We need a walking-training robot: a powered walker that a rehab patient stands inside, leaning on a forearm rest and holding two hand grips, while it leads them along a path the therapist has set. Sideways and diagonal steps matter as much as forward ones, so it must move off in any floor direction without turning first, at 0.25 m/s. The buyers are integrators who fit each machine to one customer's training room and bring their own computer and software. Expect two a year.

The patient may put 80 kg on the forearm rest. A grip has to bear 300 N downward or 200 N sideways. The machine must hold its path when the patient pushes against it with 80 N, on indoor floors that slope up to 3%. The forearm rest should cover at least 950 to 1,150 mm above the floor in steps of 30 mm or less, and one therapist should be able to reset it with no more than 60 N of lifting or pushing. Leave at least 320 mm for the trunk, and let the patient walk in from behind with nothing to step over. A therapist always stands alongside. Keep it under 750 mm wide and 1,050 mm long without its leads, and under 55 kg, so that it goes through the doors and two people can lift it.

The site gives us an isolated 24 V, 15 A supply (360 W) and an RS-485 line to the computer. The patient must be able to stop the machine from where their hands are, and some sites will add a second stop for the therapist. After a stop or a power cut it has to hold still. Resetting the stop must not set it moving, and staff must still be able to push it away unpowered. It gets wiped down between patients.

**Design reasoning**

**What the room and the patient ask**

I take 46 kg for the machine, so 126 kg rolls with a full patient load. With the patient's weight in the middle, a stiff base on an uneven floor can stand on two diagonal wheels: 126 / 2 = 63 kg each. I design each wheel for 70 kg. With the 80 kg over a front post it can be 80 × (0.5 + 105 / 600) + 23 = 77 kg, for which wheel and rollers still have to be worked out.

The hardest push is along a diagonal, where only two wheels drive. A 3% slope takes 126 × 9.81 × 0.03 = 37 N. I allow as much again for rolling, and the patient adds 80 N. That makes 154 N, or 77 N at each rim. A push on a grip acts up to 0.32 m off centre and also turns the machine: 80 × 0.32 / (4 × 0.39) adds 16 N at each wheel, so 93 N.

**Moving any way with an open back**

| Choice | Option | Verdict |
|---|---|---|
| Wheels | Steered drive wheels | Two motors per wheel, and plain ones must turn before a sideways step |
| | Three roller wheels, one in front | A grip 125 mm off centre and 310 mm forward lies outside the wheel triangle |
| | **Four roller wheels at 45°** | Four motors, any direction at once, a wheel at each corner |
| Drive | Gearmotor behind the wheel | One 120 mm long and 40 mm across would cut the rear gap to about 270 mm |
| | **Drive inside the wheel** | Only 41 mm stands inside the corner wall |
| Height | Powered columns | Mass and wiring for a setting made once per patient |
| | **Pinned sliding posts** | Positive lock, no power |

The base is a U: two side beams, a cross member in front and four corner housings. The rear has no bar. The tube frame is braced in front instead, where each rail crosses to the opposite front leg and the two form an X.

Each wheel rolls freely along its own axle, so on two diagonal wheels nothing drives or holds the machine that way, braked or not, and it can roll off with the patient. The wheels must be sprung so that all four press on the floor; travel and stiffness have to be worked out, as a wheel has only 157 − 150 = 7 mm of room under its corner plate, and the springs also let the walker lean.

**A drive that fits in a 150 mm wheel**

Each wheel has two rows of five barrel rollers, half a pitch apart, so one row takes over as the other leaves the floor. The two 6811 bearings sit 43 mm apart: one is centred under the outer row, the other 6 mm from the inner row's centre. The gear therefore sees torque and little else.

| At one wheel | Needed | Given |
|---|---|---|
| Torque | 93 N × 0.075 m = 7.0 N m | (0.11 − 0.008) × 100 × 0.7 = 7.1 N m |
| Gear | 7.1 N m running, 25 N m braked | 7.8 N m rated, 28 N m peak |
| Speed | 0.25 / 0.075 = 3.3 rad/s, 32 rpm | 3,200 rpm at the motor through 100 to 1 |
| Holding | 7.0 N m | 0.25 × 100 = 25 N m |

The brake is on the motor shaft, where 0.25 N m is enough, and, leaving out the gear's own friction, stays below the gear's peak. If the gear loses as much when driven backward, a shove reaches 25 / 0.7 = 36 N m before the brake slips, over the 28: this must be measured, and a weaker brake fitted if so. A latching hand release on each brake lets staff push the machine unpowered. Its switch opens the stop circuit, so nobody can drive with a brake released.

The bearing spacer is 0.1 mm shorter than the drum's shoulder, and the ring nut takes up the bearings' play. Both lengths are held to ±0.02 mm, so it takes up 0.06 to 0.14 mm, still to be compared with the play of the bearings.

The carriers clear the floor by 75 − 73 = 2 mm. I estimate that a 92 Shore A roller sinks 1.2 mm under 70 kg; this must be tested.

**Raising the rest by hand**

Four 19 mm stainless posts slide in 25.4 mm legs. Thirteen index holes at 25 mm give 300 mm of travel. A sprung pin inside each knob snaps into the next hole, and the knob's spindle then presses the post against its liner. If one pin carried the whole patient, its shear would be 800 / 23.8 mm² = 34 MPa.

The rest weighs 7.9 kg, or 77 N, which is over the 60 N allowed. Two long springs in opposite posts carry 125 N at the bottom and 29 N at the top. The hand then supplies at most 48 N, plus friction.

At the highest setting the rest frame stands 311 mm above the liners. A 200 N side pull on a grip acts up to 0.39 m ahead of the posts' middle and also twists the rest, so a front post takes 50 + 200 × 0.39 × 0.175 / 0.28 = 99 N, or 31 N m at the liner. An index hole lies at the liner's rim and leaves about 270 mm³ of section modulus, so the stress is 114 MPa, about 126 with the twist's lengthwise part, against 205 for annealed 304.

**Legs and forearm rest**

The front posts stand 226 mm behind their feet, which keeps the feet over the wheels and the posts under the pad. With 400 N on a front post, the bend sees 90 N m. The weakest section, at the stop cord's hole, has about 480 mm³: 190 MPa before rails and ties share the load, against 235. With all 80 kg on that post it is 377 MPa, so the braces' share must be worked out, with the foot's one M10 screw and 5 mm plate, and leg and foot strengthened if need be.

The rest frame is 5 mm plate with arms 50 mm wide. All 80 kg in the middle of one arm gives 800 × 0.35 / 4 = 70 N m, and 70,000 / 208 = 336 MPa in the plate alone. That is why it is S355, and why the 15 mm plywood board lies directly on it and shares the bending. The front bar is 58 mm wide and drilled for the stop housing: 800 × 0.4 / 4 = 80 N m gives over 331 MPa there, and the board's share is still to be calculated.

Each grip stem slides 20 mm in its clamp, and a cross pin in a slot keeps it upright. Fully out, 300 N acts 106 mm from the clamp: 31.8 N m on the 404 mm³ left beside the slot, or 79 MPa against 205. Sideways, 200 N also twists that slotted part with about 23 N m, which isn't worked out yet.

**Pieces for two machines a year**

Nothing here justifies hard tooling except a simple mould for the rollers, 80 a year.

| Pieces | Material | Process and what it asks |
|---|---|---|
| Beams, walls, corner plates | S235, 3 and 5 mm | Laser and press brake, welded in a jig; threads made in jigs |
| Legs, rails, ties | S235 tube | Bent or sawn, welded; liner seats reamed afterwards |
| Box, covers | DC01 sheet | Laser and bend; self-clinching nuts instead of thin threads |
| Rest frame | S355 | Laser, flat |
| Posts, grip stems | Stainless 304 tube | Sawn and drilled, or bent and slotted |
| Spindle, drum, hub cap, guard, grip clamp | 6061-T6 | Turned and milled, the clamp only milled; mating seats in one chucking where possible |
| Motor shaft, end shield, bearing nut | C45 | Turned, shaft and shield also milled; the shaft's seal track hardened and ground |
| Carriers, liners, knobs, stop housing | Acetal | Turned; carriers and stop housing also milled |
| Rollers | Polyurethane on bronze | Moulded onto the sleeve |
| Pad | Plywood, foam, vinyl leathercloth | Routed, cut, stretched |

Motors, gears, brakes, encoders, bearings, seals, contactors, connectors and grips are bought.

**Stopping, and staying stopped**

The stop button sits in the pad between the hands. Its coiled cord runs down inside the front left post and leg, so it follows the height setting. Two channels each hold one contactor, and either contactor cuts both motors and brakes. Only a fresh push of a separate reset button closes them again, and the computer must then send a new start command. Terminals on the box take a second stop.

The controller limits the drives to 13 A. Brakes take 1.2 A and electronics 0.3 A, so the total is about 14.5 A.

The rear drives' cables run through the side beams, come out again and pass under the front drives. Clips and split glands hold every open length, and the rear drives unplug at the beam.

**Building and servicing it**

1. Weld and coat base and tube frame separately, then bolt the four feet.
2. Build each drive with its wheel on the bench. Mesh the gear in the open, and turn the shaft by hand before closing it.
3. Slide each drive into its corner. Four M5 screws from inside hold it, so a wheel comes off as a unit.
4. Fit box, boards and cables, then springs, posts, knobs, rest and pad.
5. Test both stop channels, the releases and the reset with the wheels lifted.

The gear's clamp ring, flexspline and hub cap are reamed together and must stay a set.

**Check against the brief**

| Target | Verdict |
|---|---|
| Any direction, 0.25 m/s | Met by calculation on four wheels, not met on two diagonal ones; motor speed under load to be tested |
| 80 kg on the rest | Not shown: met by calculation midway along an arm, but further forward a front leg and its foot depend on the braces, and the frame on its board; these, and a wheel under 77 kg, to be calculated, then tested |
| Grip 300 N down, 200 N sideways | Stem met downward and posts met sideways by calculation; stem sideways to be calculated; clamp, pin and frame to be tested; the empty walker tips at less than 200 N |
| 80 N push on a 3% slope | Not met on two diagonal wheels; on four to be tested: 7.0 of 7.1 N m by calculation leaves almost no margin for more rolling drag, which would take a stronger motor and gear, and the rollers' grip on the floor is unknown |
| 950 to 1,150 mm, steps of 30 | Met: 897 to 1,197 mm, steps of 25 |
| 60 N to reset height | 48 N plus friction; to be tested |
| 320 mm for the trunk | Met: 362 mm in the pad, 359 mm beside the peg on the rear left leg |
| Walk in from behind | Met, no bar; but only 324 mm between the rear corners at ankle height: sideways steps to be tried, and the corners cut back if feet strike them |
| 750 × 1,050 mm | Met as drawn: 673 × 910 mm over screw heads and gland; the folded stabilisers must fit in the 77 mm of width left |
| 55 kg | 46 kg estimated without wheel springs and stabilisers, whose weight also eats into the drives' last 0.1 N m; to be weighed |
| 24 V, 15 A; RS-485 | Met: about 14.5 A |
| Stop, hold, no self-restart, second stop | Met in the circuit, to be tested; doesn't hold still on two diagonal wheels |
| Push unpowered | Releases fitted; gear drag to be tested |
| Wiping down | Vinyl, rubber and coated steel; cleaners to be tested; the open terminals on the box need a cover |
| Two a year | Met, with one simple mould |

The main weakness is sideways tipping. The rollers touch the floor as little as 250 mm from the middle, so the empty walker tips at 451 N × 0.25 / 1.12 m = 100 N on a grip, and at 451 N × 0.25 / 1.27 m = 89 N with the rest fully raised. A slope takes off some more, which brings it close to the 80 N push. A grip has to bear 200 N, but the walker stands under that only with a patient's weight near the middle of the pad: with it on the arm toward the pull, (451 × 0.25 + 800 × 0.04) / 1.27 = 114 N tips it. I keep the width for doors, and the therapist alongside is part of the safety of the machine, but can't be all of it. In use, each side needs a fold-out stabiliser beside the centre of gravity. With the slope's 451 × 0.03 = 14 N counted at grip height, it must reach more than (200 + 14) × 1.27 / 451 = 0.60 m from the middle, though it takes floor where the therapist walks.

The model that follows has neither sprung wheels nor stabilisers. Both hold up its release, since without them a patient can fall.

design.py (build123d, millimetres) builds the pieces and their assembly, and ends with product, the parts list, where each made piece names the folder of its shop programs. Its other words: bodies: what moves as one, the first standing still; joins: how the copies of a body hold; joints: a tree, each at 0 in the pose drawn; after: joints that move first; holds_by: the pair that keeps a setting, or hand, or load; stops: copies that meet at the end of a range; couples: gears, screws, belts and cables; rolls: how it runs on the floor; springs: their two ends; cables: drawn only; order: each copy with the way it comes from, and how far; show: about six seconds of the product at work; comes_out: pulls right out; along: threaded on before the wire is fixed; carries: the load of its use; yearly: how many are made in a year; spec: the ratings, loads, sizes and flows of such a product; drives: what moves each axis; tools: tool points with their payload; unit: two parts of one bought reducer or screw; tolerances: datums, sizes and fits that matter, by piece. Part 1 of 4:

FILE: design.py
"""Omnidirectional walking-training robot: a horseshoe walker on a U-shaped base with four roller wheels, each with its drive inside."""
import math

from build123d import *


# ---------------------------------------------------------------- base
BASE_X, BASE_Y = 400, 335  # half length, half width
BASE_LOW, BASE_TOP = 48, 162
BASE_MID = (BASE_LOW + BASE_TOP) / 2
BEAM_T, BEAM_R = 3, 3  # sheet and inside bend radius
BEAM_X, BEAM_DEEP, BEAM_HIGH = 222, 34, BASE_TOP - BASE_LOW
BEAM_LIP, LIP_SCREW = 20, 45  # return lips, and their screws from the beam's middle
BEAM_COVER_T, BEAM_COVER_HIGH = 1.5, 110
BEAM_Y = BASE_Y - BEAM_COVER_T - BEAM_DEEP
COVER_SCREWS = [(x, y) for x in (-200, 0, 200) for y in (-LIP_SCREW, LIP_SCREW)]
PORT_Z, BEAM_PORT_X, BOX_PORT_Y, PORT_D = 83, 195, 135, 25.4  # ports of the drive cables, which pass a motor's plug
PORT_M, PORT_THREAD, PORT_HEAD, PORT_CABLES_R = 25, 9, 14, 5  # the split glands that grip each cable there
SOCKET_M, SOCKET_DEEP, SOCKET_HIGH = 24, 10, 12  # the rear drives plug into the side beams
DRIVE_PLUG_D, DRIVE_PLUG_ELBOW, DRIVE_PLUG_REACH, DRIVE_PLUG_NUT = 16, 21, 26, 8  # an angled plug, whose nut clamps the cables
DRIVE_CABLES = dict(motor=(4, 0), brake=(3.5, -120), encoder=(3.5, 120))  # diameter, and place in the bundle in degrees up from the wall's side
PLATE_T, PLATE_R = 5, 150  # corner plates
WALL_T, WALL_R = 5, 6  # corner walls
WALL_AT, WALL_Y = 364, 162  # a wall's inner face from the centre, along the diagonal and across the frame
WALL_SUM = WALL_AT * math.sqrt(2)
WALL_DIP, WALL_DIP_FLAT, WALL_DIP_SLOPE = 30, 56, 76  # the wall reaches lower round the axle
AXLE_OFF = 35  # each axle lies this far from the diagonal, toward its end of the frame
WALL_PILOT, WALL_BOLT_R, WALL_DOWEL_D = 56.3, 34, 4.1
CLIP_BAND, CLIP_W, CLIP_LEGS, CLIP_REACH = 1.2, 10, 2.6, 8  # nylon P-clips; the screw lies CLIP_REACH beside the bore
BUNDLE_D = 7  # a clip of this bore is 2% shorter than the way round a drive's three cables
DRIVE_CLIP, LOW_CLIP = (58, PORT_Z), (48, 42)  # along the wall from the axle, and height: beside each drive, and under the front ones

# ---------------------------------------------------------------- tube frame
LEG_D, LEG_WALL, LEG_R = 25.4, 1.6, 50  # seamless precision tube to EN 10305-1: its bore holds 0.15
FOOT_X, FOOT_Y, FOOT_FLANGE, FOOT_DEEP = 331, 228, 3, 18
FRONT_POST, REAR_POST, POST_Y, LEG_TOP = 105, -245, 200, 830
FRONT_KNEES, REAR_KNEES = (297, 362), (270, 378)  # heights of a leg's two bends
RAIL_D, RAIL_WALL, RAIL_R = 19, 2, 40
RAIL_Z, RAIL_LOW, RAIL_REAR, RAIL_END = 528, 300, -271, 253
RAIL_FRONT = {-1: 422, 1: 422 - RAIL_D}  # the right rail crosses in front of the left one
RAIL_Y = POST_Y + (LEG_D + RAIL_D) / 2
LEG_LEAN = math.atan2(FOOT_Y - POST_Y, FRONT_KNEES[1] - FRONT_KNEES[0])
RAIL_LOW_Y = FOOT_Y - (LEG_D + RAIL_D) / 2 / math.cos(LEG_LEAN) - (RAIL_LOW - FRONT_KNEES[0]) * math.tan(LEG_LEAN)  # against the other front leg
CROSS_Z = RAIL_Z - (RAIL_Z - RAIL_LOW) * RAIL_Y / (RAIL_Y + RAIL_LOW_Y)
TIE_D, TIE_WALL, TIE_L, TIE_X, TIE_Z = 16, 1.5, 464, -68, 814
TIE_Y = POST_Y + (LEG_D + TIE_D) / 2
PEG_L, PEG_X, PEG_Z = 80, -222, 795

# ---------------------------------------------------------------- height setting
KNOB_Z, KNOB_D, KNOB_L, KNOB_HUB, KNOB_HUB_L, KNOB_ROUND = 787, 46, 19, 24, 4, 4
KNOB_AT, KNOB_CORE, KNOB_GRIP = 31, 16, 0.1  # from the post's axis; the brass core and its interference
KNOB_FACE = KNOB_AT + KNOB_L
BOSS_W, BOSS_LOW, BOSS_END, KNOB_HOLE = 20, 21, 29, 11  # square bar that reaches BOSS_LOW under the knob
KNOB_M, KNOB_PITCH, KNOB_RELIEF, KNOB_NECK = 10, 1.5, 3, 7.8
PIN_D, PIN_L, PIN_BORE, PIN_STROKE = 5.5, 3.2, 5.6, 3.4  # the sprung index pin in each knob's spindle
PIN_HEAD, PIN_HEAD_L, PIN_HEAD_AT, PIN_TAIL = 6.5, 2, 33, 4
PIN_PLUG_M, PIN_PLUG_L, PIN_PLUG_THREAD = 8, 6, 8
PIN_SPRING = dict(wire=0.6, outer=6, active_coils=5, free_length=13, fitted_length=KNOB_FACE - PIN_PLUG_L - PIN_HEAD_AT - PIN_HEAD_L)  # 6 to 12 N
KNOB_TURNS, KNOB_OFF = 3, 14  # turns until the pin is clear of the post, and until the knob is off
POST_D = 19
POST_WALL, POST_LOW = 2.5, 568
INDEX_D, INDEX_PITCH, INDEX_N = 6.2, 25, 13
PLUG_COLLAR, PLUG_FLANGE = 23, 10  # the collar is the bottom stop: it keeps the rest's frame 25 above the ties, a finger's gap to ISO 13854
PLUG_DEEP = 12
STUD_M, STUD_PITCH, STUD_L, STUD_NECK, STUD_RELIEF, STUD_BORE = 12, 1.25, 12, 10.2, 2.5, 7  # the front left post ends in a hollow stud for the stop button's cord
LINER_FLANGE = KNOB_Z + 2 * INDEX_PITCH - LEG_TOP  # at each setting the liner's rim halves an index hole
LINER_L, LINER_OD, LINER_ID = 64, 22.58, 19.35
LEG_SEAT, LEG_SEAT_L = 22.5, LINER_L + 3  # reamed for the liner
DOG_DROP, DOG_M, DOG_SCREW_L, DOG_D, DOG_L = 15, 6, 12, 4, 1.5  # the set screw under the knob that keeps the liner in
GUIDE_L, GUIDE_OD, GUIDE_ID = 45, 21.6, 19.1
SEAT_Z, SEAT_T, SEAT_GRIP, SEAT_PIN_D, SEAT_PIN_L = 407, 6, 0.1, 4, 26  # seat of a lifting spring, on a pin across the leg
SEAT_PIN_WALL, SEAT_PIN_TAPER = 0.8, 0.75  # ISO 8752
ROD_D, ROD_WALL, ROD_L = 8, 1, 415  # keeps the spring straight below the post

# ---------------------------------------------------------------- forearm rest
FRAME_Z, FRAME_T = 998, 5
PAD_Z = FRAME_Z + FRAME_T
BOARD_T, FOAM_T, VINYL_T, PAD_ROUND = 15, 28, 1, 10  # layers of the pad
PAD_PLAN = dict(rear=-307, front=254, outer=266, corner=180, notch=99, inner=182, hollow=140, tip=25)
FRAME_PLAN = dict(rear=-285, front=238, outer=235, corner=150, notch=180, inner=185, hollow=110, tip=15)
PAD_SCREWS = [(x, s * y) for x, y in ((-200, POST_Y), (30, POST_Y), (185, 175)) for s in (-1, 1)]
INSERT_D, INSERT_L, INSERT_PILOT = 10, 10, 8.5
GRIP_X, GRIP_Y, GRIP_TOP, GRIP_D, GRIP_L, GRIP_END = 310, 125, 1164, 34, 94, 4
STEM_R, STEM_REACH, STEM_SPLAY, STEM_DROP = 57, 138, 30, 13
STEM_WALL = 2
STEM_HIGH = GRIP_TOP - GRIP_END - FRAME_Z + STEM_DROP
CLAMP_AT, CLAMP_L, CLAMP_BORE, CLAMP_SLIT = 112, 32, 19.05, 2
CLAMP_W, CLAMP_H, CLAMP_FREE = 35, 35, 13  # square bar; the bore lies nearer the side that springs
CLAMP_SCREW_Y, CLAMP_SCREW_X, CLAMP_THREAD, CLAMP_LEVER_Z = 15.5, 10, 13, -14.5
STEM_PIN, STEM_SLOT, STEM_TRAVEL = 6, 6.1, 20  # a pin across the clamp runs in the stem's slots, and keeps the grip upright
# Two springs, in opposite posts, carry the rest's 77 N: 125 N at the lowest setting, 77 in the middle, 29 at the highest. A post has entered its leg
# and covers the rod's end before it meets its spring, so a spring is guided from end to end whenever it is loaded
LIFT_SPRING = dict(wire=1.4, outer=12, active_coils=210, free_length=810, fitted_length=FRAME_Z - PLUG_FLANGE - PLUG_DEEP - SEAT_Z - SEAT_T)

# ---------------------------------------------------------------- stop button, sunk in the pad between the patient's hands; its cord runs down the front left post and leg
STOP_X, STOP_HOLE, STOP_PANEL, STOP_DEEP, STOP_TABS = 207, 16.2, 2, 34, (8.8, 13.3)
HOUSING_D, HOUSING_BORE, HOUSING_HIGH, HOUSING_BOLT_R, HOUSING_THREAD = 50, 30, 47, 20, 13
CORD_D, CORD_COIL = 3, 11  # the cord and its coil
CORD_BORE, CORD_FLARE, CORD_BRIM, CORD_BRIM_T, STUD_GRIP = 4, 7, 9.5, 1, 0.06  # the bush that lines the stud: its mouth opens at 60 degrees
CORD_GROOVE, CORD_GROOVE_DEEP, CORD_ROOM, STUD_ROOM = 8, 5, 16, 24  # the groove under the pad's board, and the slot through it for nut, clips and coupling
CORD_WAY = [(FRONT_POST, POST_Y), (147, 177), (193, 102), (STOP_X, 0)]
CORD_CLIP_AT, COUPLING_AT, COUPLING_D, COUPLING_HALF = 38, 45, 9.5, 30  # along the way's first and second straight; the coupling passes the stud's nut
COUPLING_NOSE_D, COUPLING_NOSE_L, COUPLING_COLLET = 6, 8, 6
CORD_OUT_Z, CORD_HOLE = 200, 8  # where it leaves the leg

# ---------------------------------------------------------------- roller wheel; z runs out along the axle from the corner wall
WHEEL_R, ROLLERS, ROLLER_D, ROLLER_L, ROLLER_ROUND = 75, 5, 32, 52, 1.5
ROLLER_AT = WHEEL_R - ROLLER_D / 2
SLEEVE_D, SLEEVE_BORE, SLEEVE_L, ROLLER_PIN = 10, 6.03, 52.6, 6
CARRIER_W, CARRIER_R, CARRIER_ROUND, CARRIER_BORE = 31, 73, 14, 78
LUG_IN, LUG_OUT, LUG_HOLE, POCKET_MID, POCKET_END, POCKET_R = 26.5, 33, 6.1, 42, 45, 4.5
CARRIER_BOLT_R, CARRIER_SINK_D, CARRIER_SINK = 46, 8, 7
CARRIER_HOLE, BUSH_D, BUSH_BORE, PIN_PLAY = 6.1, 6.18, 4.3, 0.3  # the bushes are pressed into the carriers
DRUM_FROM, DRUM_WEB_Z, DRUM_WEB_T, DRUM_WEB_D, DRUM_OD = 9, 35, 6, 102, 77.95
CAP_Z = DRUM_WEB_Z + DRUM_WEB_T + CARRIER_W
DRUM_TO = CAP_Z - 0.2  # the cap bears on the outer row's bushes, not on the drum
DRUM_SHOULDER, DRUM_MOUTH = 68, 72.5
BEARING_ID, BEARING_OD, BEARING_W, BEARING_Z = 55, 72, 9, (DRUM_FROM, 52)  # 6811, one under each row of rollers
PRELOAD = 0.1  # the spacer is this much shorter than the drum's shoulder, so that the nut takes up the bearings' play
PRELOAD_BAND = 0.02  # plus or minus, on the spacer's length and on the shoulder's
SPACER_BORE, SPACER_D = 55.1, 60
CAP_RIM, CAP_HIGH, CAP_CROWN, CAP_FOOT, CAP_DISH, CAP_DISH_DEEP, CAP_SPIGOT = 3, 7, 72, 82, 46, 2.3, 2.5
CAP_WELL, CAP_FLOOR, DISC_T = 26, 3.5, 1.5  # the well for the gear's screws, the metal under their heads, and the disc that covers them

# ---------------------------------------------------------------- drive inside the wheel
FLANGE_D, FLANGE_T, SPINDLE_SHOULDER, SPINDLE_L, SPINDLE_MOUTH = 77, 8, 59, 68, 50.4
NUT_Z, NUT_D, NUT_T, NUT_PITCH = BEARING_Z[1] + BEARING_W - PRELOAD, 68, 6.5, 1  # ring nut, M55 x 1
NUT_PIN_R, NUT_PIN_D, NUT_PIN_DEEP = 31, 3, 3.5  # holes for the pin spanner
RELIEF_Z, RELIEF_D, RELIEF_W = BEARING_Z[1] + BEARING_W - 1.5, 53.5, 2
GEAR_OD, GEAR_W, GEAR_BOLT_R, GEAR_PD, GEAR_Z, GEAR_ROOM = 50, 6, 22, 35.56, 44.5, 38  # strain wave set, size 14; the room clears the flexed cup's teeth by 0.9
GEAR_HUB, GEAR_CUP, GEAR_BOSS, GEAR_BOSS_T, GEAR_PILOT, GEAR_OUT_R, GEAR_RATIO = 4, 18.5, 23, 3, 11, 8.5, 100
OUTPUT_Z, GEAR_SEAT_L = GEAR_Z + GEAR_W + GEAR_CUP, 4
GEAR_DOWEL, GEAR_DOWEL_L, GEAR_DOWEL_R, GEAR_DOWEL_SLIP = 3, 10, 9.25, 3.02  # two, between the flexspline's six M4 screws; ring and cap are reamed in line with it, and stay with it
RING_D, RING_BORE, RING_T = 24.5, 9, 5
SPLINE_THREAD, SHIELD_THREAD = 7, 6  # depths of the blind M3 threads
STATOR_OD, STATOR_ID, STATOR_L, STATOR_Z, WINDING_L, ROTOR_BORE = 40, 25.5, 10, 23, 3.6, 17  # frameless motor 40 x 10
WINDING_ROOM, MOTOR_FLOOR, GEAR_FLOOR = 39, 28, 39.5
SMALL_ID, SMALL_OD, SMALL_W, SMALL_Z, SMALL_SHOULDER = 8, 16, 5, (-3, 29), 13  # 688-2RS bearings of the motor shaft
SMALL_SEAT, WAVE_ID, WAVE_OD, WAVE_T, WAVE_HIGH = SMALL_OD + 0.01, 12.8, 15.6, 0.3, 0.9  # the wave washer, 1.6 high when free, preloads them and holds the shaft against the gear's thrust in braking
SEAL_OD, SEAL_W, SEAL_Z, SEAL_STOP = 14, 4, 34.5, 12  # the lip seal that keeps the gear's grease from motor and brake, and the bore of its shoulder
JOURNAL_D, SEAL_TRACK = SMALL_ID + 0.006, SMALL_ID - 0.06  # k5 and h11: the front bearing slides over the seal's hardened track without scoring it
SEAL_NOSE, SEAL_LEAD = 6.8, 1.5  # the cone that opens the lip
SHIELD_D, SHIELD_SPIGOT, SHIELD_SPIGOT_L, SHIELD_BOLT_R, SHIELD_BOLTS = 56, 45, 3, 25, (90, 210, 330)
NOTCH_W, NOTCH_FROM, NOTCH_TO, NOTCH_DEEP = 7, 17, 27, 7  # way out for the motor's cable
SHAFT_D, SHAFT_COLLAR, SHAFT_STOP, SHAFT_FROM, SHAFT_TO = 6, 10.4, 20, -42.5, GEAR_Z + GEAR_W
KEY_W, KEY_L, KEY_DEEP, KEY_Z = 2, 8, 1.2, -9  # DIN 6885, for the brake
FLAT_DEEP, FLAT_FROM, FLAT_W, HUB_SCREW_Z, ACCESS_D, ACCESS_ANGLE = 0.5, 40.8, 4, GEAR_Z - GEAR_HUB / 2, 2.2, 30  # the wave generator's set screws, and the hole for their key
ECLIP_D, ECLIP_T, ECLIP_SLOT = 5, 0.7, 0.8  # DIN 6799
BRAKE_D, BRAKE_L, BRAKE_BOLT_R, BRAKE_DISC, BRAKE_PLATE, BRAKE_GAP, BRAKE_HUB = 46, 25, 20, 4, 2.5, 0.1, 10.5
ENCODER_D, ENCODER_L, ENCODER_FLANGE, ENCODER_HUB = 30, 8, 1.5, 12
ENCODER_HUB_L = -SHAFT_FROM - WALL_T - BRAKE_L
RELEASE_D, RELEASE_Z, RELEASE_SEAT = 5, 18, 17  # the brake's hand release, which plugs into whichever side is up
RELEASE_L, RELEASE_ARM, RELEASE_W, RELEASE_FLATS, RELEASE_TURN = 11, 20, 7, 3, 90  # its arm lies along the wall, and turns away from it
INTERLOCK_SIZE, INTERLOCK_AT = (6.5, 8.2, 2.7), (-3.3, 0, 0.5)  # the microswitch beside its spindle
GUARD_D, GUARD_BORE, GUARD_GAP, GUARD_FLANGE = 50, 46.4, 0.5, 3.5  # over brake and encoder
GUARD_NOSE, GUARD_NOSE_BORE, GUARD_L, GUARD_END = 34, 31, 41, 2
GUARD_SLOT, GUARD_SLOT_TO, GUARD_NOTCH, GUARD_HOLE = 8, 32, 3.5, 6  # for the cables, the shield's screw heads and the hand release
GUARD_SEAT = BRAKE_L + ENCODER_FLANGE

# ---------------------------------------------------------------- electrical box; its origin is the middle of the tray's lower rear edge
BOX_LOW, BOX_HIGH, BOX_DEEP, BOX_BACK, BOX_Y, LID_T = 45, 160, 88, -35, 160, 1.5
SHEET, SHEET_R = 2, 2  # of the tray and its ends
LID_PLAY = 0.8  # between the ends and the cover's rear flange, for the coat and the bends
BOX_STEP = BASE_TOP + 1 - BOX_LOW  # the box reaches back over the cross member from this height
TRAY_Y, TRAY_DEEP, TRAY_HIGH = BOX_Y - SHEET, BOX_DEEP - LID_T, BOX_HIGH - LID_T
TRAY_FLANGE, TRAY_FLANGE_Y, TRAY_SHOULDER, TRAY_LIP, TRAY_TAB, TRAY_TAB_W = -30, 132, 150, 21, 40, 34
TRAY_BOLT_Y, TRAY_NOTCH_W, TRAY_NOTCH_Z = 70, 12, 9
LID_TOP_SCREWS, LID_FRONT_SCREWS = [(-16, y) for y in (-115, 0, 115)], [(y, 13) for y in (-145, 0, 145)]
FITTING_X, DATA_Z, FUSE_Z, SWITCH_Z = 57, 136, 60, 27
DATA_HOLE, FUSE_HOLE, SWITCH_HOLE = 12.2, 14.2, 23
RESET_Z, RESET_HOLE, RESET_DEEP = 105, 16.2, 30  # reset button in the far end, under the gland of the stop button's cord
SUPPLY_Y, SUPPLY_Z, SUPPLY_HOLE, LID_NOTCH_W = -112, 22, 16.2, 28
TERMINAL_X, TERMINAL_Y, TERMINAL_SLOT, TERMINAL_SCREW, TERMINAL_PITCH = 22, -148, (53, 9), 31, 5.08
PCB_T, STANDOFF_D, STANDOFF_L, PCB_HOLE = 1.6, 4.2, 8, 3.2
AMP_SIZE, AMP_PITCH, AMP_Z = (56, 70), 59, 58
AMP_HOLES = [(x, y) for x in (-24, 24) for y in (-31, 31)]
AMP_PLUGS = dict(motor=(-9, -23), brake=(6.5, -27), encoder=(17, -19), power=(-10, 28), signal=(10, 28))
AMP_Y = [(k - 1.5) * AMP_PITCH for k in range(4)]
CONTROL_SIZE, CONTROL_Y, CONTROL_Z = (180, 52), 64, 121
CONTROL_HOLES = [(x, y) for x in (-86, 0, 86) for y in (-22, 22)]
CONTROL_PLUGS = dict(supply=(-74, 19), pendant=(-19, 19), data=(-15, 9), stop=(72, 20), reset=(72, 12))
CONTROL_COILS, CONTROL_AXES = [(-56, 19), (-36, 19)], [(x, -18) for x in (-70, -34, 16, 66)]
POWER_SIZE, POWER_X, POWER_Y = (170, 50), 53, 8  # the power board lies on the tray's floor
POWER_HOLES = [(x, y) for x in (-81, 0, 81) for y in (-21, 21)]
POWER_PLUGS = dict(supply=(-74, -8), contactors=(-55, -8), bond=(-19, 6), controller=(55, -17), dump=(69, -17))
POWER_PEGS = [(POWER_PLUGS[name][0] + s * half, POWER_PLUGS[name][1] - 3.2) for name, half in (("supply", 6.2), ("contactors", 8)) for s in (-1, 1)]  # of the Mega-Fit sockets
POWER_AXES = [(x, -17) for x in (-35, -15, 15, 35)]
RELAY_SIZE, RELAY_Y, RELAY_Z, RELAY_FOOT, RELAY_TAB = (45, 58, 47), (-99, -52), 124, 3.5, 10  # two mini contactors
RELAY_HOLES = [(-17.5, -25), (17.5, 25)]
RELAY_POLES, RELAY_ROW = dict(drives=-17, brakes=-8.5, hold=0, mirror=8.5, coil=17), 16  # each has a tab in the upper and in the lower row
DUMP_X, DUMP_Y, DUMP_FOOT, DUMP_AXIS, DUMP_LUG = 44, 125, 2, 7.5, 35  # braking resistor, on the tray's floor
DUMP_HOLES = [(-19.85, -10.7), (19.85, 10.7)]
BOARD_STANDOFFS = [(y + a, AMP_Z + b) for y in AMP_Y for a, b in AMP_HOLES] + [(CONTROL_Y + a, CONTROL_Z + b) for a, b in CONTROL_HOLES]
RELAY_STANDOFFS = [(y + a, RELAY_Z + b) for y in RELAY_Y for a, b in RELAY_HOLES]
STANDOFFS, FLOOR_STANDOFFS = BOARD_STANDOFFS + RELAY_STANDOFFS, [(POWER_X - b, POWER_Y + a) for a, b in POWER_HOLES]
BOND = (-135, 66)  # where a ring terminal ties the frame to 0 V
EYE_HOLE = 4.3  # hole in the palm
EYE_B = 8  # palm width
EYE_T = 1.6  # palm thickness
EYE_L = 18  # length overall
EYE_TUBE = 4.2  # tube diameter
EYE_INNER = 2.6  # tube bore
EYE_BARREL = 7  # tube length for the crimp

CLEAR = {3: 3.4, 4: 4.5, 5: 5.5, 6: 6.6, 8: 9, 10: 11, 12: 13}  # clearance holes
CLINCH = {3: 4.2, 4: 5.4}  # holes of self-clinching nuts
PITCH = {3: 0.5, 4: 0.7, 5: 0.8, 6: 1, 8: 1.25, 10: 1.5}
UP, DOWN = (Align.CENTER, Align.CENTER, Align.MIN), (Align.CENTER, Align.CENTER, Align.MAX)
CUT = Mode.SUBTRACT


# ================================================================ shared sketches and features
def polar(r, angles):
    return [(r * math.cos(math.radians(a)), r * math.sin(math.radians(a))) for a in angles]


def circle_of(r, count, start=0):
    return polar(r, [start + 360 * k / count for k in range(count)])


def half_section(*points):
    """Half section of a turned piece, in XZ: (radius, z), or (radius, z, chamfer) at a broken edge."""
    with BuildSketch(Plane.XZ) as section:
        with BuildLine():
            Polyline(*[p[:2] for p in points], close=True)
        make_face()
        for p in points:
            if len(p) == 3:
                chamfer(section.vertices().sort_by_distance((p[0], p[1], 0))[0], p[2])
    return section.sketch


def folded(plane, corners, thickness, radius):
    """Section of folded sheet. The corners lie on one face; the metal is to the left of the way they run."""
    points = [Vector(p) for p in corners]
    ways = [(b - a).normalized() for a, b in zip(points, points[1:])]
    lefts = [Vector(-w.Y, w.X) for w in ways]
    mitres = [lefts[0], *((a + b) / (1 + a.dot(b)) for a, b in zip(lefts, lefts[1:])), lefts[-1]]
    others = [p + m * thickness for p, m in zip(points, mitres)]
    with BuildSketch(plane) as section:
        with BuildLine():
            Polyline(*points, *others[::-1], close=True)
        make_face()
        for p, q, a, b in zip(points[1:], others[1:], ways, ways[1:]):
            outside, inside = (p, q) if a.cross(b).Z > 0 else (q, p)
            fillet(section.vertices().sort_by_distance(inside)[0], radius)
            fillet(section.vertices().sort_by_distance(outside)[0], radius + thickness)
    return section.sketch


def bent_tube(corners, d, wall, radius):
    with BuildPart() as tube:
        with BuildLine() as path:
            FilletPolyline(*corners, radius=radius)
        with BuildSketch(Plane(corners[0], z_dir=Vector(corners[1]) - Vector(corners[0]))):
            Circle(d / 2)
            Circle(d / 2 - wall, mode=CUT)
        sweep(path=path.line)
    return tube.part


def blind_thread(m, depth):
    """A tapped hole below z = 0: the thread at its major diameter, and the drill three pitches deeper."""
    with BuildPart() as hole:
        Cylinder(m / 2, depth, align=DOWN)
        Cylinder((m - PITCH[m]) / 2, depth + 3 * PITCH[m], align=DOWN)
    return hole.part


def horseshoe(rear, front, outer, corner, notch, inner, hollow, tip, grow=0):
    """Plan of the pad and its frame, open to the rear."""
    rear, front, outer, notch, inner = rear - grow, front + grow, outer + grow, notch - grow, inner - grow
    with BuildSketch() as plan:
        Polygon((rear, -outer), (front, -outer), (front, outer), (rear, outer), (rear, inner), (notch, inner), (notch, -inner), (rear, -inner), align=None)
        for x, radius in ((front, corner + grow), (notch, hollow - grow), (rear, tip + grow)):
            fillet(plan.vertices().filter_by(lambda v: abs(v.X - x) < 1e-6), radius)
    return plan.sketch


# ================================================================ base
BEAM_HALF = BEAM_HIGH / 2
CHANNEL_CORNERS = [(BEAM_LIP - BEAM_HALF, BEAM_DEEP), (-BEAM_HALF, BEAM_DEEP), (-BEAM_HALF, 0), (BEAM_HALF, 0), (BEAM_HALF, BEAM_DEEP), (BEAM_HALF - BEAM_LIP, BEAM_DEEP)]
CROSS_SCREWS = [(x, y) for x in (-TRAY_BOLT_Y, TRAY_BOLT_Y) for y in (-LIP_SCREW, LIP_SCREW)]


def channel(half_length):
    """Lipped channel along x, its web on z = 0."""
    with BuildPart() as beam:
        extrude(folded(Plane.YZ, CHANNEL_CORNERS, BEAM_T, BEAM_R), half_length, both=True)
    return beam.part


def make_side_beam():
    with BuildPart() as beam:
        add(channel(BEAM_X))
        with Locations((-BEAM_PORT_X, PORT_Z - BASE_MID), (BEAM_PORT_X, PORT_Z - BASE_MID)):
            Cylinder(PORT_D / 2, BEAM_T, align=UP, mode=CUT)
        with Locations(*[(x, y, BEAM_DEEP) for x, y in COVER_SCREWS]):
            Cylinder(3 / 2, BEAM_T, align=DOWN, mode=CUT)
    return beam.part


def make_cross_member():
    with BuildPart() as beam:
        add(channel(WALL_Y))
        with Locations((-BOX_PORT_Y, PORT_Z - BASE_MID), (BOX_PORT_Y, PORT_Z - BASE_MID)):
            Cylinder(PORT_D / 2, BEAM_T, align=UP, mode=CUT)
        with Locations(*[(x, y, BEAM_DEEP) for x, y in CROSS_SCREWS]):
            Cylinder(CLINCH[4] / 2, BEAM_T, align=DOWN, mode=CUT)
    return beam.part


def make_beam_cover():
    with BuildPart() as cover:
        with BuildSketch():
            RectangleRounded(2 * BEAM_X - 1, BEAM_COVER_HIGH, 1)
            with Locations(*COVER_SCREWS):
                Circle(CLEAR[3] / 2, mode=CUT)
        extrude(amount=BEAM_COVER_T)
    return cover.part


def make_corner_plate():
    """Its origin is the leg's foot; turned over, it serves the other hand."""
    corners = [(BEAM_X, BASE_Y), (BEAM_X, WALL_SUM - BEAM_X), (WALL_SUM - WALL_Y, WALL_Y), (BASE_X, WALL_Y), (BASE_X, BASE_Y)]
    corners = [(x - FOOT_X, y - FOOT_Y) for x, y in corners]
    with BuildPart() as plate:
        with BuildSketch() as plan:
            Polygon(*corners, align=None)
            for k, radius in ((1, WALL_R + WALL_T), (2, WALL_R + WALL_T), (3, 2), (4, PLATE_R)):
                fillet(plan.vertices().sort_by_distance((*corners[k], 0))[0], radius)
            Circle(CLEAR[10] / 2, mode=CUT)
        extrude(amount=PLATE_T / 2, both=True)
    return plate.part


WALL_CLIP_SCREWS = [(s * along, z + BUNDLE_D / 2 + CLIP_REACH - WHEEL_R) for along, z in (DRIVE_CLIP, LOW_CLIP) for s in (-1, 1)]


def wall_corners(hand):
    """The wall's inner face from above, as (along the wall, out along the axle), from -x to +x."""
    plan = [(BEAM_X, BASE_Y), (BEAM_X, WALL_SUM - BEAM_X), (WALL_SUM - WALL_Y, WALL_Y), (BASE_X, WALL_Y)]
    return [(hand * ((x - y) / math.sqrt(2) - AXLE_OFF), (x + y) / math.sqrt(2) - WALL_AT - WALL_T) for x, y in plan][::hand]


def corner_wall(hand):
    """The axle is z and y is up; hand 1 has the end of the frame at +x."""
    low, dip, top = BASE_LOW - WHEEL_R, WALL_DIP - WHEEL_R, BASE_TOP - PLATE_T - WHEEL_R
    with BuildPart() as wall:
        extrude(folded(Plane.XZ.offset(-top), wall_corners(hand), WALL_T, WALL_R), top - low, dir=(0, -1, 0))
        with BuildSketch():
            Polygon((-WALL_DIP_SLOPE, low), (-WALL_DIP_FLAT, dip), (WALL_DIP_FLAT, dip), (WALL_DIP_SLOPE, low), align=None)
        extrude(amount=-WALL_T)
        Cylinder(WALL_PILOT / 2, WALL_T, align=DOWN, mode=CUT)
        with PolarLocations(WALL_BOLT_R, 4, 45):
            Cylinder(CLEAR[5] / 2, WALL_T, align=DOWN, mode=CUT)
        with Locations((0, WALL_BOLT_R)):
            Cylinder(WALL_DOWEL_D / 2, WALL_T, align=DOWN, mode=CUT)
        with Locations(*WALL_CLIP_SCREWS):
            Cylinder(4 / 2, WALL_T, align=DOWN, mode=CUT)
    return wall.part


def make_corner_wall_a():
    return corner_wall(1)


def make_corner_wall_b():
    return corner_wall(-1)


# ================================================================ tube frame
LEG_HOLES = [(KNOB_HOLE, LEG_TOP - KNOB_Z), (CLEAR[DOG_M], LEG_TOP - KNOB_Z + DOG_DROP)]  # diameter, and depth under the leg's end
LINER_HOLES = [LEG_HOLES[0], (DOG_D + 0.5, LEG_HOLES[1][1])]


def leg_corners(end, side):
    """Centre line of a leg, from the origin at its foot."""
    post, knees, foot = (FRONT_POST if end > 0 else REAR_POST), (FRONT_KNEES if end > 0 else REAR_KNEES), BASE_TOP + FOOT_FLANGE
    x, y = post - end * FOOT_X, side * (POST_Y - FOOT_Y)
    return [(0, 0, 0), (0, 0, knees[0] - foot), (x, y, knees[1] - foot), (x, y, LEG_TOP - foot)]


SPRUNG, WIRED = [(1, -1), (-1, 1)], (1, 1)  # the legs with a lifting spring, and the one with the stop button's cord


def leg_holes(end, side):
    """Each hole's mouth, the way in, its diameter and its depth."""
    (x, y, top), foot = leg_corners(end, side)[-1], BASE_TOP + FOOT_FLANGE
    holes = [((x, y + side * LEG_D / 2, top - drop), (0, -side, 0), d, LEG_D / 2) for d, drop in LEG_HOLES]
    if (end, side) in SPRUNG:
        holes.append(((x, y + side * LEG_D / 2, SEAT_Z - SEAT_PIN_D / 2 - foot), (0, -side, 0), SEAT_PIN_D, LEG_D + 3))
    if (end, side) == WIRED:
        holes.append(((LEG_D / 2, 0, CORD_OUT_Z - foot), (-1, 0, 0), CORD_HOLE, LEG_D / 2))
    return holes


def leg(end, side):
    corners = leg_corners(end, side)
    with BuildPart() as tube:
        add(bent_tube(corners, LEG_D, LEG_WALL, LEG_R))
        for mouth, way_in, d, depth in leg_holes(end, side):
            with Locations(Plane(mouth, z_dir=way_in).offset(depth)):
                Cylinder(d / 2, 2 * depth, align=DOWN, mode=CUT)
        with Locations(corners[-1]):
            Cylinder(LEG_SEAT / 2, LEG_SEAT_L, align=DOWN, mode=CUT)
    return tube.part


def make_front_leg_right():
    return leg(1, -1)


def make_front_leg_left():
    return leg(1, 1)


def make_rear_leg_right():
    return leg(-1, -1)


def make_rear_leg_left():
    return leg(-1, 1)


def rail_corners(side):
    """Centre line of a rail, from its rear end; the origin is where the two rails cross."""
    x, high, low = RAIL_FRONT[side], RAIL_Z - CROSS_Z, RAIL_LOW - CROSS_Z
    return [(RAIL_REAR - x, side * RAIL_Y, high), (0, side * RAIL_Y, high), (0, -side * RAIL_LOW_Y, low), (RAIL_END - x, -side * RAIL_LOW_Y, low)]


def rail(side):
    return bent_tube(rail_corners(side), RAIL_D, RAIL_WALL, RAIL_R)


def make_rail_right():
    return rail(-1)


def make_rail_left():
    return rail(1)


def tie_tube(length):
    with BuildPart() as tube:
        with BuildSketch(Plane.YZ):
            Circle(TIE_D / 2)
            Circle(TIE_D / 2 - TIE_WALL, mode=CUT)
        extrude(amount=length / 2, both=True)
    return tube.part


def make_tie():
    return tie_tube(TIE_L)


def make_peg():
    return tie_tube(PEG_L)


def tube_insert(d, wall, collar, flange, deep, m):
    """A tapped plug that is welded into a tube's end; its seat is z = 0."""
    spigot = d / 2 - wall - 0.05
    with BuildPart() as plug:
        revolve(half_section((m / 2, 0), (collar / 2, 0, 0.3), (collar / 2, flange), (spigot, flange), (spigot, flange + deep, 1), (m / 2, flange + deep)), Axis.Z)
    return plug.part


def make_foot_plug():
    return tube_insert(LEG_D, LEG_WALL, LEG_D, FOOT_FLANGE, FOOT_DEEP, 10)


def make_post_plug():
    return tube_insert(POST_D, POST_WALL, PLUG_COLLAR, PLUG_FLANGE, PLUG_DEEP, 8)


def make_post_stud():
    """A post plug with a hollow stud: its nut is drawn from the side, with the cord in place."""
    spigot, foot = POST_D / 2 - POST_WALL - 0.05, PLUG_FLANGE + PLUG_DEEP
    with BuildPart() as stud:
        revolve(half_section((STUD_BORE / 2, -STUD_L), (STUD_M / 2, -STUD_L, 0.8), (STUD_M / 2, -STUD_RELIEF), (STUD_NECK / 2, -STUD_RELIEF), (STUD_NECK / 2, 0), (PLUG_COLLAR / 2, 0, 0.3),
                             (PLUG_COLLAR / 2, PLUG_FLANGE), (spigot, PLUG_FLANGE), (spigot, foot, 1), (STUD_BORE / 2, foot)), Axis.Z)
    return stud.part


STUD_BUSH_L, FLARE_DEEP = STUD_L + PLUG_FLANGE + PLUG_DEEP + 2, (CORD_FLARE - CORD_BORE) / 2 / math.tan(math.radians(30))


def make_stud_bush():
    """Keeps the cord off both edges of the stud's bore; its brim rests on the stud's end, z = 0."""
    outside = (STUD_BORE + STUD_GRIP) / 2
    with BuildPart() as liner:
        revolve(half_section((CORD_BORE / 2, -STUD_BUSH_L), (outside, -STUD_BUSH_L, 0.5), (outside, 0), (CORD_BRIM / 2, 0), (CORD_BRIM / 2, CORD_BRIM_T), (CORD_FLARE / 2, CORD_BRIM_T),
                             (CORD_BORE / 2, CORD_BRIM_T - FLARE_DEEP)), Axis.Z)
    return liner.part


# ================================================================ height setting; z runs out from the post's axis on the knob's pieces
def make_knob_boss():
    """y runs down the leg."""
    with BuildPart() as boss:
        with Locations((0, BOSS_LOW, BOSS_END)):
            Box(BOSS_W, BOSS_W / 2 + BOSS_LOW, BOSS_W, align=(Align.CENTER, Align.MAX, Align.MAX))
        Cylinder(LEG_D / 2, 3 * BOSS_LOW, rotation=(90, 0, 0), mode=CUT)  # saddle on the leg
        Hole(KNOB_M / 2)
        with Locations((0, DOG_DROP)):
            Hole(DOG_M / 2)
    return boss.part


def make_knob():
    bore = (KNOB_CORE - KNOB_GRIP) / 2
    with BuildPart() as knob:
        revolve(half_section((bore, KNOB_AT, 0.5), (KNOB_HUB / 2, KNOB_AT, 0.5), (KNOB_HUB / 2, KNOB_AT + KNOB_HUB_L), (KNOB_D / 2, KNOB_AT + KNOB_HUB_L), (KNOB_D / 2, KNOB_FACE), (bore, KNOB_FACE)), Axis.Z)
        fillet(knob.edges().filter_by(GeomType.CIRCLE).group_by(SortBy.RADIUS)[-1], KNOB_ROUND)
    return knob.part


def make_knob_spindle():
    """Its end presses the post into its liner; the index pin slides in its bore."""
    seat, neck, room, tapped = POST_D / 2, KNOB_AT - KNOB_RELIEF, (PIN_PLUG_M - PITCH[PIN_PLUG_M]) / 2, KNOB_FACE - PIN_PLUG_THREAD
    with BuildPart() as spindle:
        revolve(half_section((PIN_BORE / 2, seat), (KNOB_M / 2, seat, 0.9), (KNOB_M / 2, neck), (KNOB_NECK / 2, neck), (KNOB_NECK / 2, KNOB_AT), (KNOB_CORE / 2, KNOB_AT, 0.5),
                             (KNOB_CORE / 2, KNOB_FACE, 0.5), (PIN_PLUG_M / 2, KNOB_FACE), (PIN_PLUG_M / 2, tapped), (room, tapped), (room, PIN_HEAD_AT), (PIN_BORE / 2, PIN_HEAD_AT)), Axis.Z)
    return spindle.part


def make_index_pin():
    """It rides on the post until it snaps into a hole; its head lets the knob draw it out again."""
    tip, back, tail = POST_D / 2 - PIN_L, PIN_HEAD_AT + PIN_HEAD_L, KNOB_FACE - PIN_PLUG_L - PIN_STROKE
    with BuildPart() as pin:
        revolve(half_section((0, tip), (PIN_D / 2, tip, 0.5), (PIN_D / 2, PIN_HEAD_AT), (PIN_HEAD / 2, PIN_HEAD_AT), (PIN_HEAD / 2, back), (PIN_TAIL / 2, back), (PIN_TAIL / 2, tail, 0.5), (0, tail)), Axis.Z)
    return pin.part


def coil_spring(wire, outer, fitted_length, **_):
    return ring(outer - 2 * wire, outer, fitted_length)


def make_pin_spring():
    return coil_spring(**PIN_SPRING)


def make_lift_spring():
    return coil_spring(**LIFT_SPRING)


def make_spring_seat():
    bore = (ROD_D - SEAT_GRIP) / 2
    with BuildPart() as seat:
        revolve(half_section((bore, 0), (GUIDE_OD / 2, 0, 0.5), (GUIDE_OD / 2, SEAT_T), (bore, SEAT_T, 0.3)), Axis.Z)
    return seat.part


def make_spring_rod():
    return ring(ROD_D - 2 * ROD_WALL, ROD_D, ROD_L)


POST_L = FRAME_Z - PLUG_FLANGE - POST_LOW
INDEX_HOLES = [KNOB_Z - POST_LOW + (k - INDEX_N // 2) * INDEX_PITCH for k in range(INDEX_N)]


def make_sliding_post():
    with BuildPart() as post:
        with BuildSketch():
            Circle(POST_D / 2)
            Circle(POST_D / 2 - POST_WALL, mode=CUT)
        extrude(amount=POST_L)
        with Locations(*[(0, 0, z) for z in INDEX_HOLES]):
            Cylinder(INDEX_D / 2, 2 * POST_D, rotation=(90, 0, 0), mode=CUT)
    return post.part


def make_liner():
    """Its flange rests on the leg's end, z = 0."""
    with BuildPart() as liner:
        revolve(half_section((LINER_ID / 2, -LINER_L), (LINER_OD / 2, -LINER_L, 0.5), (LINER_OD / 2, 0), (LEG_D / 2, 0), (LEG_D / 2, LINER_FLANGE, 0.8), (LINER_ID / 2, LINER_FLANGE, 0.5)), Axis.Z)
        for d, drop in LINER_HOLES:
            with Locations(Location((0, 0, -drop), (-90, 0, 0))):
                Cylinder(d / 2, LEG_D, align=UP, mode=CUT)
    return liner.part


def make_guide():
    """Bonded on the post's end; it runs in the leg, and meets the liner at full height."""
    with BuildPart() as guide:
        revolve(half_section((GUIDE_ID / 2, 0), (GUIDE_OD / 2, 0, 0.5), (GUIDE_OD / 2, GUIDE_L), (GUIDE_ID / 2, GUIDE_L, 0.3)), Axis.Z)
    return guide.part


# ================================================================ forearm rest
POSTS = [(FRONT_POST, -1), (FRONT_POST, 1), (REAR_POST, 1), (REAR_POST, -1)]
POST_PLACES = [(x, s * POST_Y) for x, s in POSTS]


def stem_at(side):
    """Under the grip, on the axis of the stem's level part; x points the way the stem runs out."""
    return Pos(GRIP_X, side * GRIP_Y, FRAME_Z - STEM_DROP) * Rot(0, 0, side * STEM_SPLAY)


def clamp_at(side):
    return stem_at(side) * Pos(-CLAMP_AT, 0, 0) * Rot(0, 0, 90 + 90 * side)


CLAMP_SCREWS = [tuple((clamp_at(s) * Pos(x, CLAMP_SCREW_Y, 0)).position)[:2] for s in (-1, 1) for x in (-CLAMP_SCREW_X, CLAMP_SCREW_X)]
POST_SCREWS = [place for place in POST_PLACES if place != CORD_WAY[0]]
BOARD_HOLES = [(INSERT_PILOT, PAD_SCREWS), (16, POST_SCREWS), (12, CLAMP_SCREWS)]  # inserts, and room for the heads on the frame
CORD_WAYS = [(Vector(b) - Vector(a)).normalized() for a, b in zip(CORD_WAY, CORD_WAY[1:])]
CORD_RUNS = [Plane((*start, PAD_Z), x_dir=(ahead.Y, -ahead.X, 0), z_dir=(0, 0, 1)).location for start, ahead in zip(CORD_WAY, CORD_WAYS)]  # y runs along each straight
CORD_CLIPS = [(bore, run * Location((0, along, 0), (0, 0, 180))) for bore, run, along in zip((CORD_D, COUPLING_D), CORD_RUNS, (CORD_CLIP_AT, COUPLING_AT + COUPLING_HALF / 2))]
CORD_CLIP_LEGS = [[tuple((clip * Pos(x, 0)).position)[:2] for x in (0, bore / 2 + CLIP_REACH)] for bore, clip in CORD_CLIPS]  # from the cord to the screw
CORD_CLIP_SCREWS = [screw for _, screw in CORD_CLIP_LEGS]
CORD_SLOTS = [CORD_WAY[:-1], *CORD_CLIP_LEGS]
HOUSING = Plane((STOP_X, 0, PAD_Z), x_dir=-CORD_WAYS[-1], z_dir=(0, 0, 1)).location
HOUSING_SCREWS = [tuple((HOUSING * Pos(x, y)).position)[:2] for x, y in circle_of(HOUSING_BOLT_R, 3, 60)]
HOUSING_HOLE = HOUSING_D + 2 * VINYL_T + 1
BOARD_ROOMS = [(HOUSING_HOLE, CORD_WAY[-1:]), (STUD_ROOM, CORD_WAY[:1])]


def make_rest_frame():
    with BuildPart() as frame:
        with BuildSketch():
            add(horseshoe(**FRAME_PLAN))
            for m, places in ((STUD_M, CORD_WAY[:1]), (8, POST_SCREWS), (6, PAD_SCREWS), (5, CLAMP_SCREWS), (4, HOUSING_SCREWS)):
                with Locations(*places):
                    Circle(CLEAR[m] / 2, mode=CUT)
            with Locations(*CORD_CLIP_SCREWS):
                Circle(4 / 2, mode=CUT)
        extrude(amount=FRAME_T)
    return frame.part


def cord_groove(corners, width):
    with BuildSketch() as groove:
        for a, b in zip(corners, corners[1:]):
            SlotCenterPoint((Vector(a) + Vector(b)) / 2, b, width)
    return groove.sketch


def make_pad_board():
    with BuildPart() as board:
        with BuildSketch():
            add(horseshoe(**PAD_PLAN))
            for d, places in BOARD_HOLES + BOARD_ROOMS:
                with Locations(*places):
                    Circle(d / 2, mode=CUT)
            for corners in CORD_SLOTS:
                add(cord_groove(corners, CORD_ROOM), mode=CUT)
        extrude(amount=BOARD_T)
        extrude(cord_groove(CORD_WAY, CORD_GROOVE), CORD_GROOVE_DEEP, mode=CUT)
    return board.part


def cushion(low, high, grow=0):
    with BuildPart() as pad:
        with BuildSketch(Plane.XY.offset(low)):
            add(horseshoe(**PAD_PLAN, grow=grow))
        extrude(amount=high - low + grow)
        fillet(pad.faces().sort_by(Axis.Z)[-1].edges(), PAD_ROUND + grow)
    return pad.part


def make_pad_foam():
    with BuildPart() as foam:
        add(cushion(0, FOAM_T))
        with Locations((STOP_X, 0)):
            Hole(HOUSING_HOLE / 2)
    return foam.part


def make_pad_cover():
    """It is tucked down into the hole of the stop button's housing, and notched there for the cord."""
    with BuildPart() as cover:
        add(cushion(0, BOARD_T + FOAM_T, VINYL_T))
        add(cushion(-1, BOARD_T + FOAM_T), mode=CUT)
        with Locations((STOP_X, 0)):
            Cylinder(HOUSING_HOLE / 2, BOARD_T + FOAM_T, align=UP)
            Hole(HOUSING_HOLE / 2 - VINYL_T)
        with Locations(Pos(0, 0, -PAD_Z) * HOUSING):  # in line with the housing's slot
            Box(HOUSING_D, CORD_GROOVE, CORD_GROOVE_DEEP, align=(Align.MIN, Align.CENTER, Align.MIN), mode=CUT)
    return cover.part


def make_stop_housing():
    """A cup that stands upside down on the frame, and is the button's yellow ground; the cord enters at +x."""
    under = HOUSING_HIGH - STOP_PANEL
    with BuildPart() as housing:
        revolve(half_section((HOUSING_BORE / 2, 0, 0.5), (HOUSING_D / 2, 0), (HOUSING_D / 2, HOUSING_HIGH, 2), (STOP_HOLE / 2, HOUSING_HIGH), (STOP_HOLE / 2, under), (HOUSING_BORE / 2, under)), Axis.Z)
        Box(HOUSING_D, CORD_GROOVE, CORD_GROOVE_DEEP, align=(Align.MIN, Align.CENTER, Align.MIN), mode=CUT)
        with Locations(*[Location((x, y, 0), (180, 0, 0)) for x, y in circle_of(HOUSING_BOLT_R, 3, 60)]):
            add(blind_thread(4, HOUSING_THREAD), mode=CUT)
    return housing.part


STEM_CORNERS = [(-STEM_REACH, 0, 0), (0, 0, 0), (0, 0, STEM_HIGH)]


def make_grip_stem():
    with BuildPart() as stem:
        add(bent_tube(STEM_CORNERS, POST_D, STEM_WALL, STEM_R))
        with BuildSketch(Plane.XZ):
            with Locations((-CLAMP_AT, 0)):
                SlotCenterToCenter(STEM_TRAVEL, STEM_SLOT)
        extrude(amount=POST_D, both=True, mode=CUT)
    return stem.part

def make_grip_clamp():
    """The bore runs along x; the lever draws the slit shut from -y."""
    with BuildPart() as clamp:
        with BuildSketch(Plane.YZ):
            with Locations((-CLAMP_FREE, STEM_DROP)):
                Rectangle(CLAMP_W, CLAMP_H, align=(Align.MIN, Align.MAX))
            Circle(CLAMP_BORE / 2, mode=CUT)
        extrude(amount=CLAMP_L / 2, both=True)
        chamfer(clamp.edges().filter_by(GeomType.CIRCLE), 0.5)
        Box(CLAMP_L, CLAMP_SLIT, CLAMP_H, align=DOWN, mode=CUT)
        with Locations(Location((0, 0, CLAMP_LEVER_Z), (-90, 0, 0))):
            Cylinder(6 / 2, CLAMP_W, align=UP, mode=CUT)
            Cylinder(CLEAR[6] / 2, CLAMP_W, align=DOWN, mode=CUT)
        with Locations(Rot(-90, 0, 0)):  # the pin is tight in the fixed jaw, and slides in the free one
            Cylinder(STEM_PIN / 2, CLAMP_W, align=UP, mode=CUT)
            Cylinder(STEM_SLOT / 2, CLAMP_W, align=DOWN, mode=CUT)
        with Locations((-CLAMP_SCREW_X, CLAMP_SCREW_Y, STEM_DROP), (CLAMP_SCREW_X, CLAMP_SCREW_Y, STEM_DROP)):
            add(blind_thread(5, CLAMP_THREAD), mode=CUT)
    return clamp.part


# ================================================================ roller wheel
def make_roller():
    """A barrel about z whose outline is the wheel's rim."""
    with BuildPart() as roller:
        with BuildSketch(Plane.XZ) as section:
            with Locations(Location((-ROLLER_AT, 0, 0), (0, 0, 180))):
                Circle(WHEEL_R)
            with Locations((SLEEVE_D / 2, 0)):
                Rectangle(ROLLER_D, ROLLER_L, align=(Align.MIN, Align.CENTER), mode=Mode.INTERSECT)
            fillet(section.vertices().filter_by(lambda v: SLEEVE_D / 2 + 1 < v.X < ROLLER_D / 2 - 1), ROLLER_ROUND)
        revolve(axis=Axis.Z)
    return roller.part


def make_roller_sleeve():
    with BuildPart() as sleeve:
        revolve(half_section((SLEEVE_BORE / 2, -SLEEVE_L / 2), (SLEEVE_D / 2, -SLEEVE_L / 2), (SLEEVE_D / 2, SLEEVE_L / 2), (SLEEVE_BORE / 2, SLEEVE_L / 2, 0.3)), Axis.Z)
    return sleeve.part


def carrier_blank():
    with BuildPart() as blank:
        revolve(half_section((CARRIER_BORE / 2, 0, 0.5), (CARRIER_R, 0), (CARRIER_R, CARRIER_W), (CARRIER_BORE / 2, CARRIER_W)), Axis.Z)
        fillet(blank.edges().filter_by(GeomType.CIRCLE).group_by(SortBy.RADIUS)[-1], CARRIER_ROUND)
    return blank.part


def roller_pocket():
    """Room for the roller that lies across +x, open outward."""
    with BuildSketch() as pocket:
        with BuildLine():
            Polyline((POCKET_END, LUG_IN), (WHEEL_R + 5, LUG_IN), (WHEEL_R + 5, -LUG_IN), (POCKET_END, -LUG_IN))
            ThreePointArc((POCKET_END, -LUG_IN), (POCKET_MID, 0), (POCKET_END, LUG_IN))
        make_face()
        fillet(pocket.vertices().group_by(Axis.X)[0], POCKET_R)
    return pocket.sketch


def arm_fork():
    """The vee between the two lugs of the arm that points along +x."""
    half = math.pi / ROLLERS
    root, mouth = LUG_OUT / math.sin(half), WHEEL_R + 8
    with BuildSketch() as fork:
        Polygon((root, 0), (mouth, (root - mouth) * math.tan(half)), (mouth, (mouth - root) * math.tan(half)), align=None)
        fillet(fork.vertices().sort_by(Axis.X)[0], POCKET_R)
    return fork.sketch


def make_carrier():
    """Five forked arms; z = 0 lies on the drum's web."""
    with BuildPart() as carrier:
        add(carrier_blank())
        with BuildSketch():
            with PolarLocations(0, ROLLERS, 180 / ROLLERS):
                add(roller_pocket())
            with PolarLocations(0, ROLLERS):
                add(arm_fork())
        extrude(amount=CARRIER_W, mode=CUT)
        with Locations((0, 0, CARRIER_W / 2)), PolarLocations(ROLLER_AT, ROLLERS, 180 / ROLLERS):
            Cylinder(LUG_HOLE / 2, 2 * LUG_OUT + 2, rotation=(90, 0, 0), mode=CUT)
        with Locations((0, 0, CARRIER_W)), PolarLocations(CARRIER_BOLT_R, ROLLERS):
            CounterBoreHole(CARRIER_HOLE / 2, CARRIER_SINK_D / 2, CARRIER_SINK)
    return carrier.part


BUSH_L = CARRIER_W - CARRIER_SINK


def bush(length):
    """Takes a screw's preload past the acetal to the drum's web, and drives its row as a dowel."""
    with BuildPart() as tube:
        revolve(half_section((BUSH_BORE / 2, 0), (BUSH_D / 2, 0), (BUSH_D / 2, length, 0.2), (BUSH_BORE / 2, length)), Axis.Z)
    return tube.part


def make_carrier_bush():
    return bush(BUSH_L)


def make_cap_bush():
    return bush(CARRIER_W)


def make_drum():
    seat, outside, web = (BEARING_OD - 0.02) / 2, DRUM_OD / 2, DRUM_WEB_Z + DRUM_WEB_T
    with BuildPart() as drum:
        revolve(half_section((seat, DRUM_FROM, 0.5), (outside, DRUM_FROM, 0.5), (outside, DRUM_WEB_Z), (DRUM_WEB_D / 2, DRUM_WEB_Z, 0.5), (DRUM_WEB_D / 2, web, 0.5), (outside, web),
                             (outside, DRUM_TO, 0.5), (DRUM_MOUTH / 2, DRUM_TO, 0.3), (DRUM_MOUTH / 2, NUT_Z + 2), (seat, NUT_Z + 1), (seat, BEARING_Z[1]),
                             (DRUM_SHOULDER / 2, BEARING_Z[1]), (DRUM_SHOULDER / 2, DRUM_FROM + BEARING_W), (seat, DRUM_FROM + BEARING_W)), Axis.Z)
        with PolarLocations(CARRIER_BOLT_R, 2 * ROLLERS):
            Hole(4 / 2)
    return drum.part


def make_hub_cap():
    """Closes the drum, centres the flexspline in it, and takes the gear's output to the rollers."""
    pilot, spigot, top, well = (GEAR_PILOT - 0.01) / 2, (DRUM_MOUTH - 0.01) / 2, CAP_Z + CAP_HIGH, OUTPUT_Z + CAP_FLOOR
    with BuildPart() as cap:
        revolve(half_section((0, OUTPUT_Z - 2.5), (pilot, OUTPUT_Z - 2.5, 0.5), (pilot, OUTPUT_Z), (GEAR_BOSS / 2, OUTPUT_Z), (GEAR_BOSS / 2, CAP_Z - CAP_SPIGOT), (spigot, CAP_Z - CAP_SPIGOT, 0.3),
                             (spigot, CAP_Z), (DRUM_WEB_D / 2, CAP_Z), (DRUM_WEB_D / 2, CAP_Z + CAP_RIM, 1), (CAP_FOOT / 2, CAP_Z + CAP_RIM), (CAP_CROWN / 2, top), (CAP_DISH / 2, top),
                             (CAP_DISH / 2, top - CAP_DISH_DEEP), (CAP_WELL / 2, top - CAP_DISH_DEEP), (CAP_WELL / 2, well), (0, well)), Axis.Z)
        with Locations(*circle_of(CARRIER_BOLT_R, ROLLERS), *circle_of(GEAR_OUT_R, 6)):
            Hole(CLEAR[4] / 2)
        with PolarLocations(GEAR_DOWEL_R, 2, 90):
            Hole(GEAR_DOWEL_SLIP / 2)
    return cap.part


def make_cap_disc():
    return ring(0, CAP_DISH - 0.6, DISC_T)
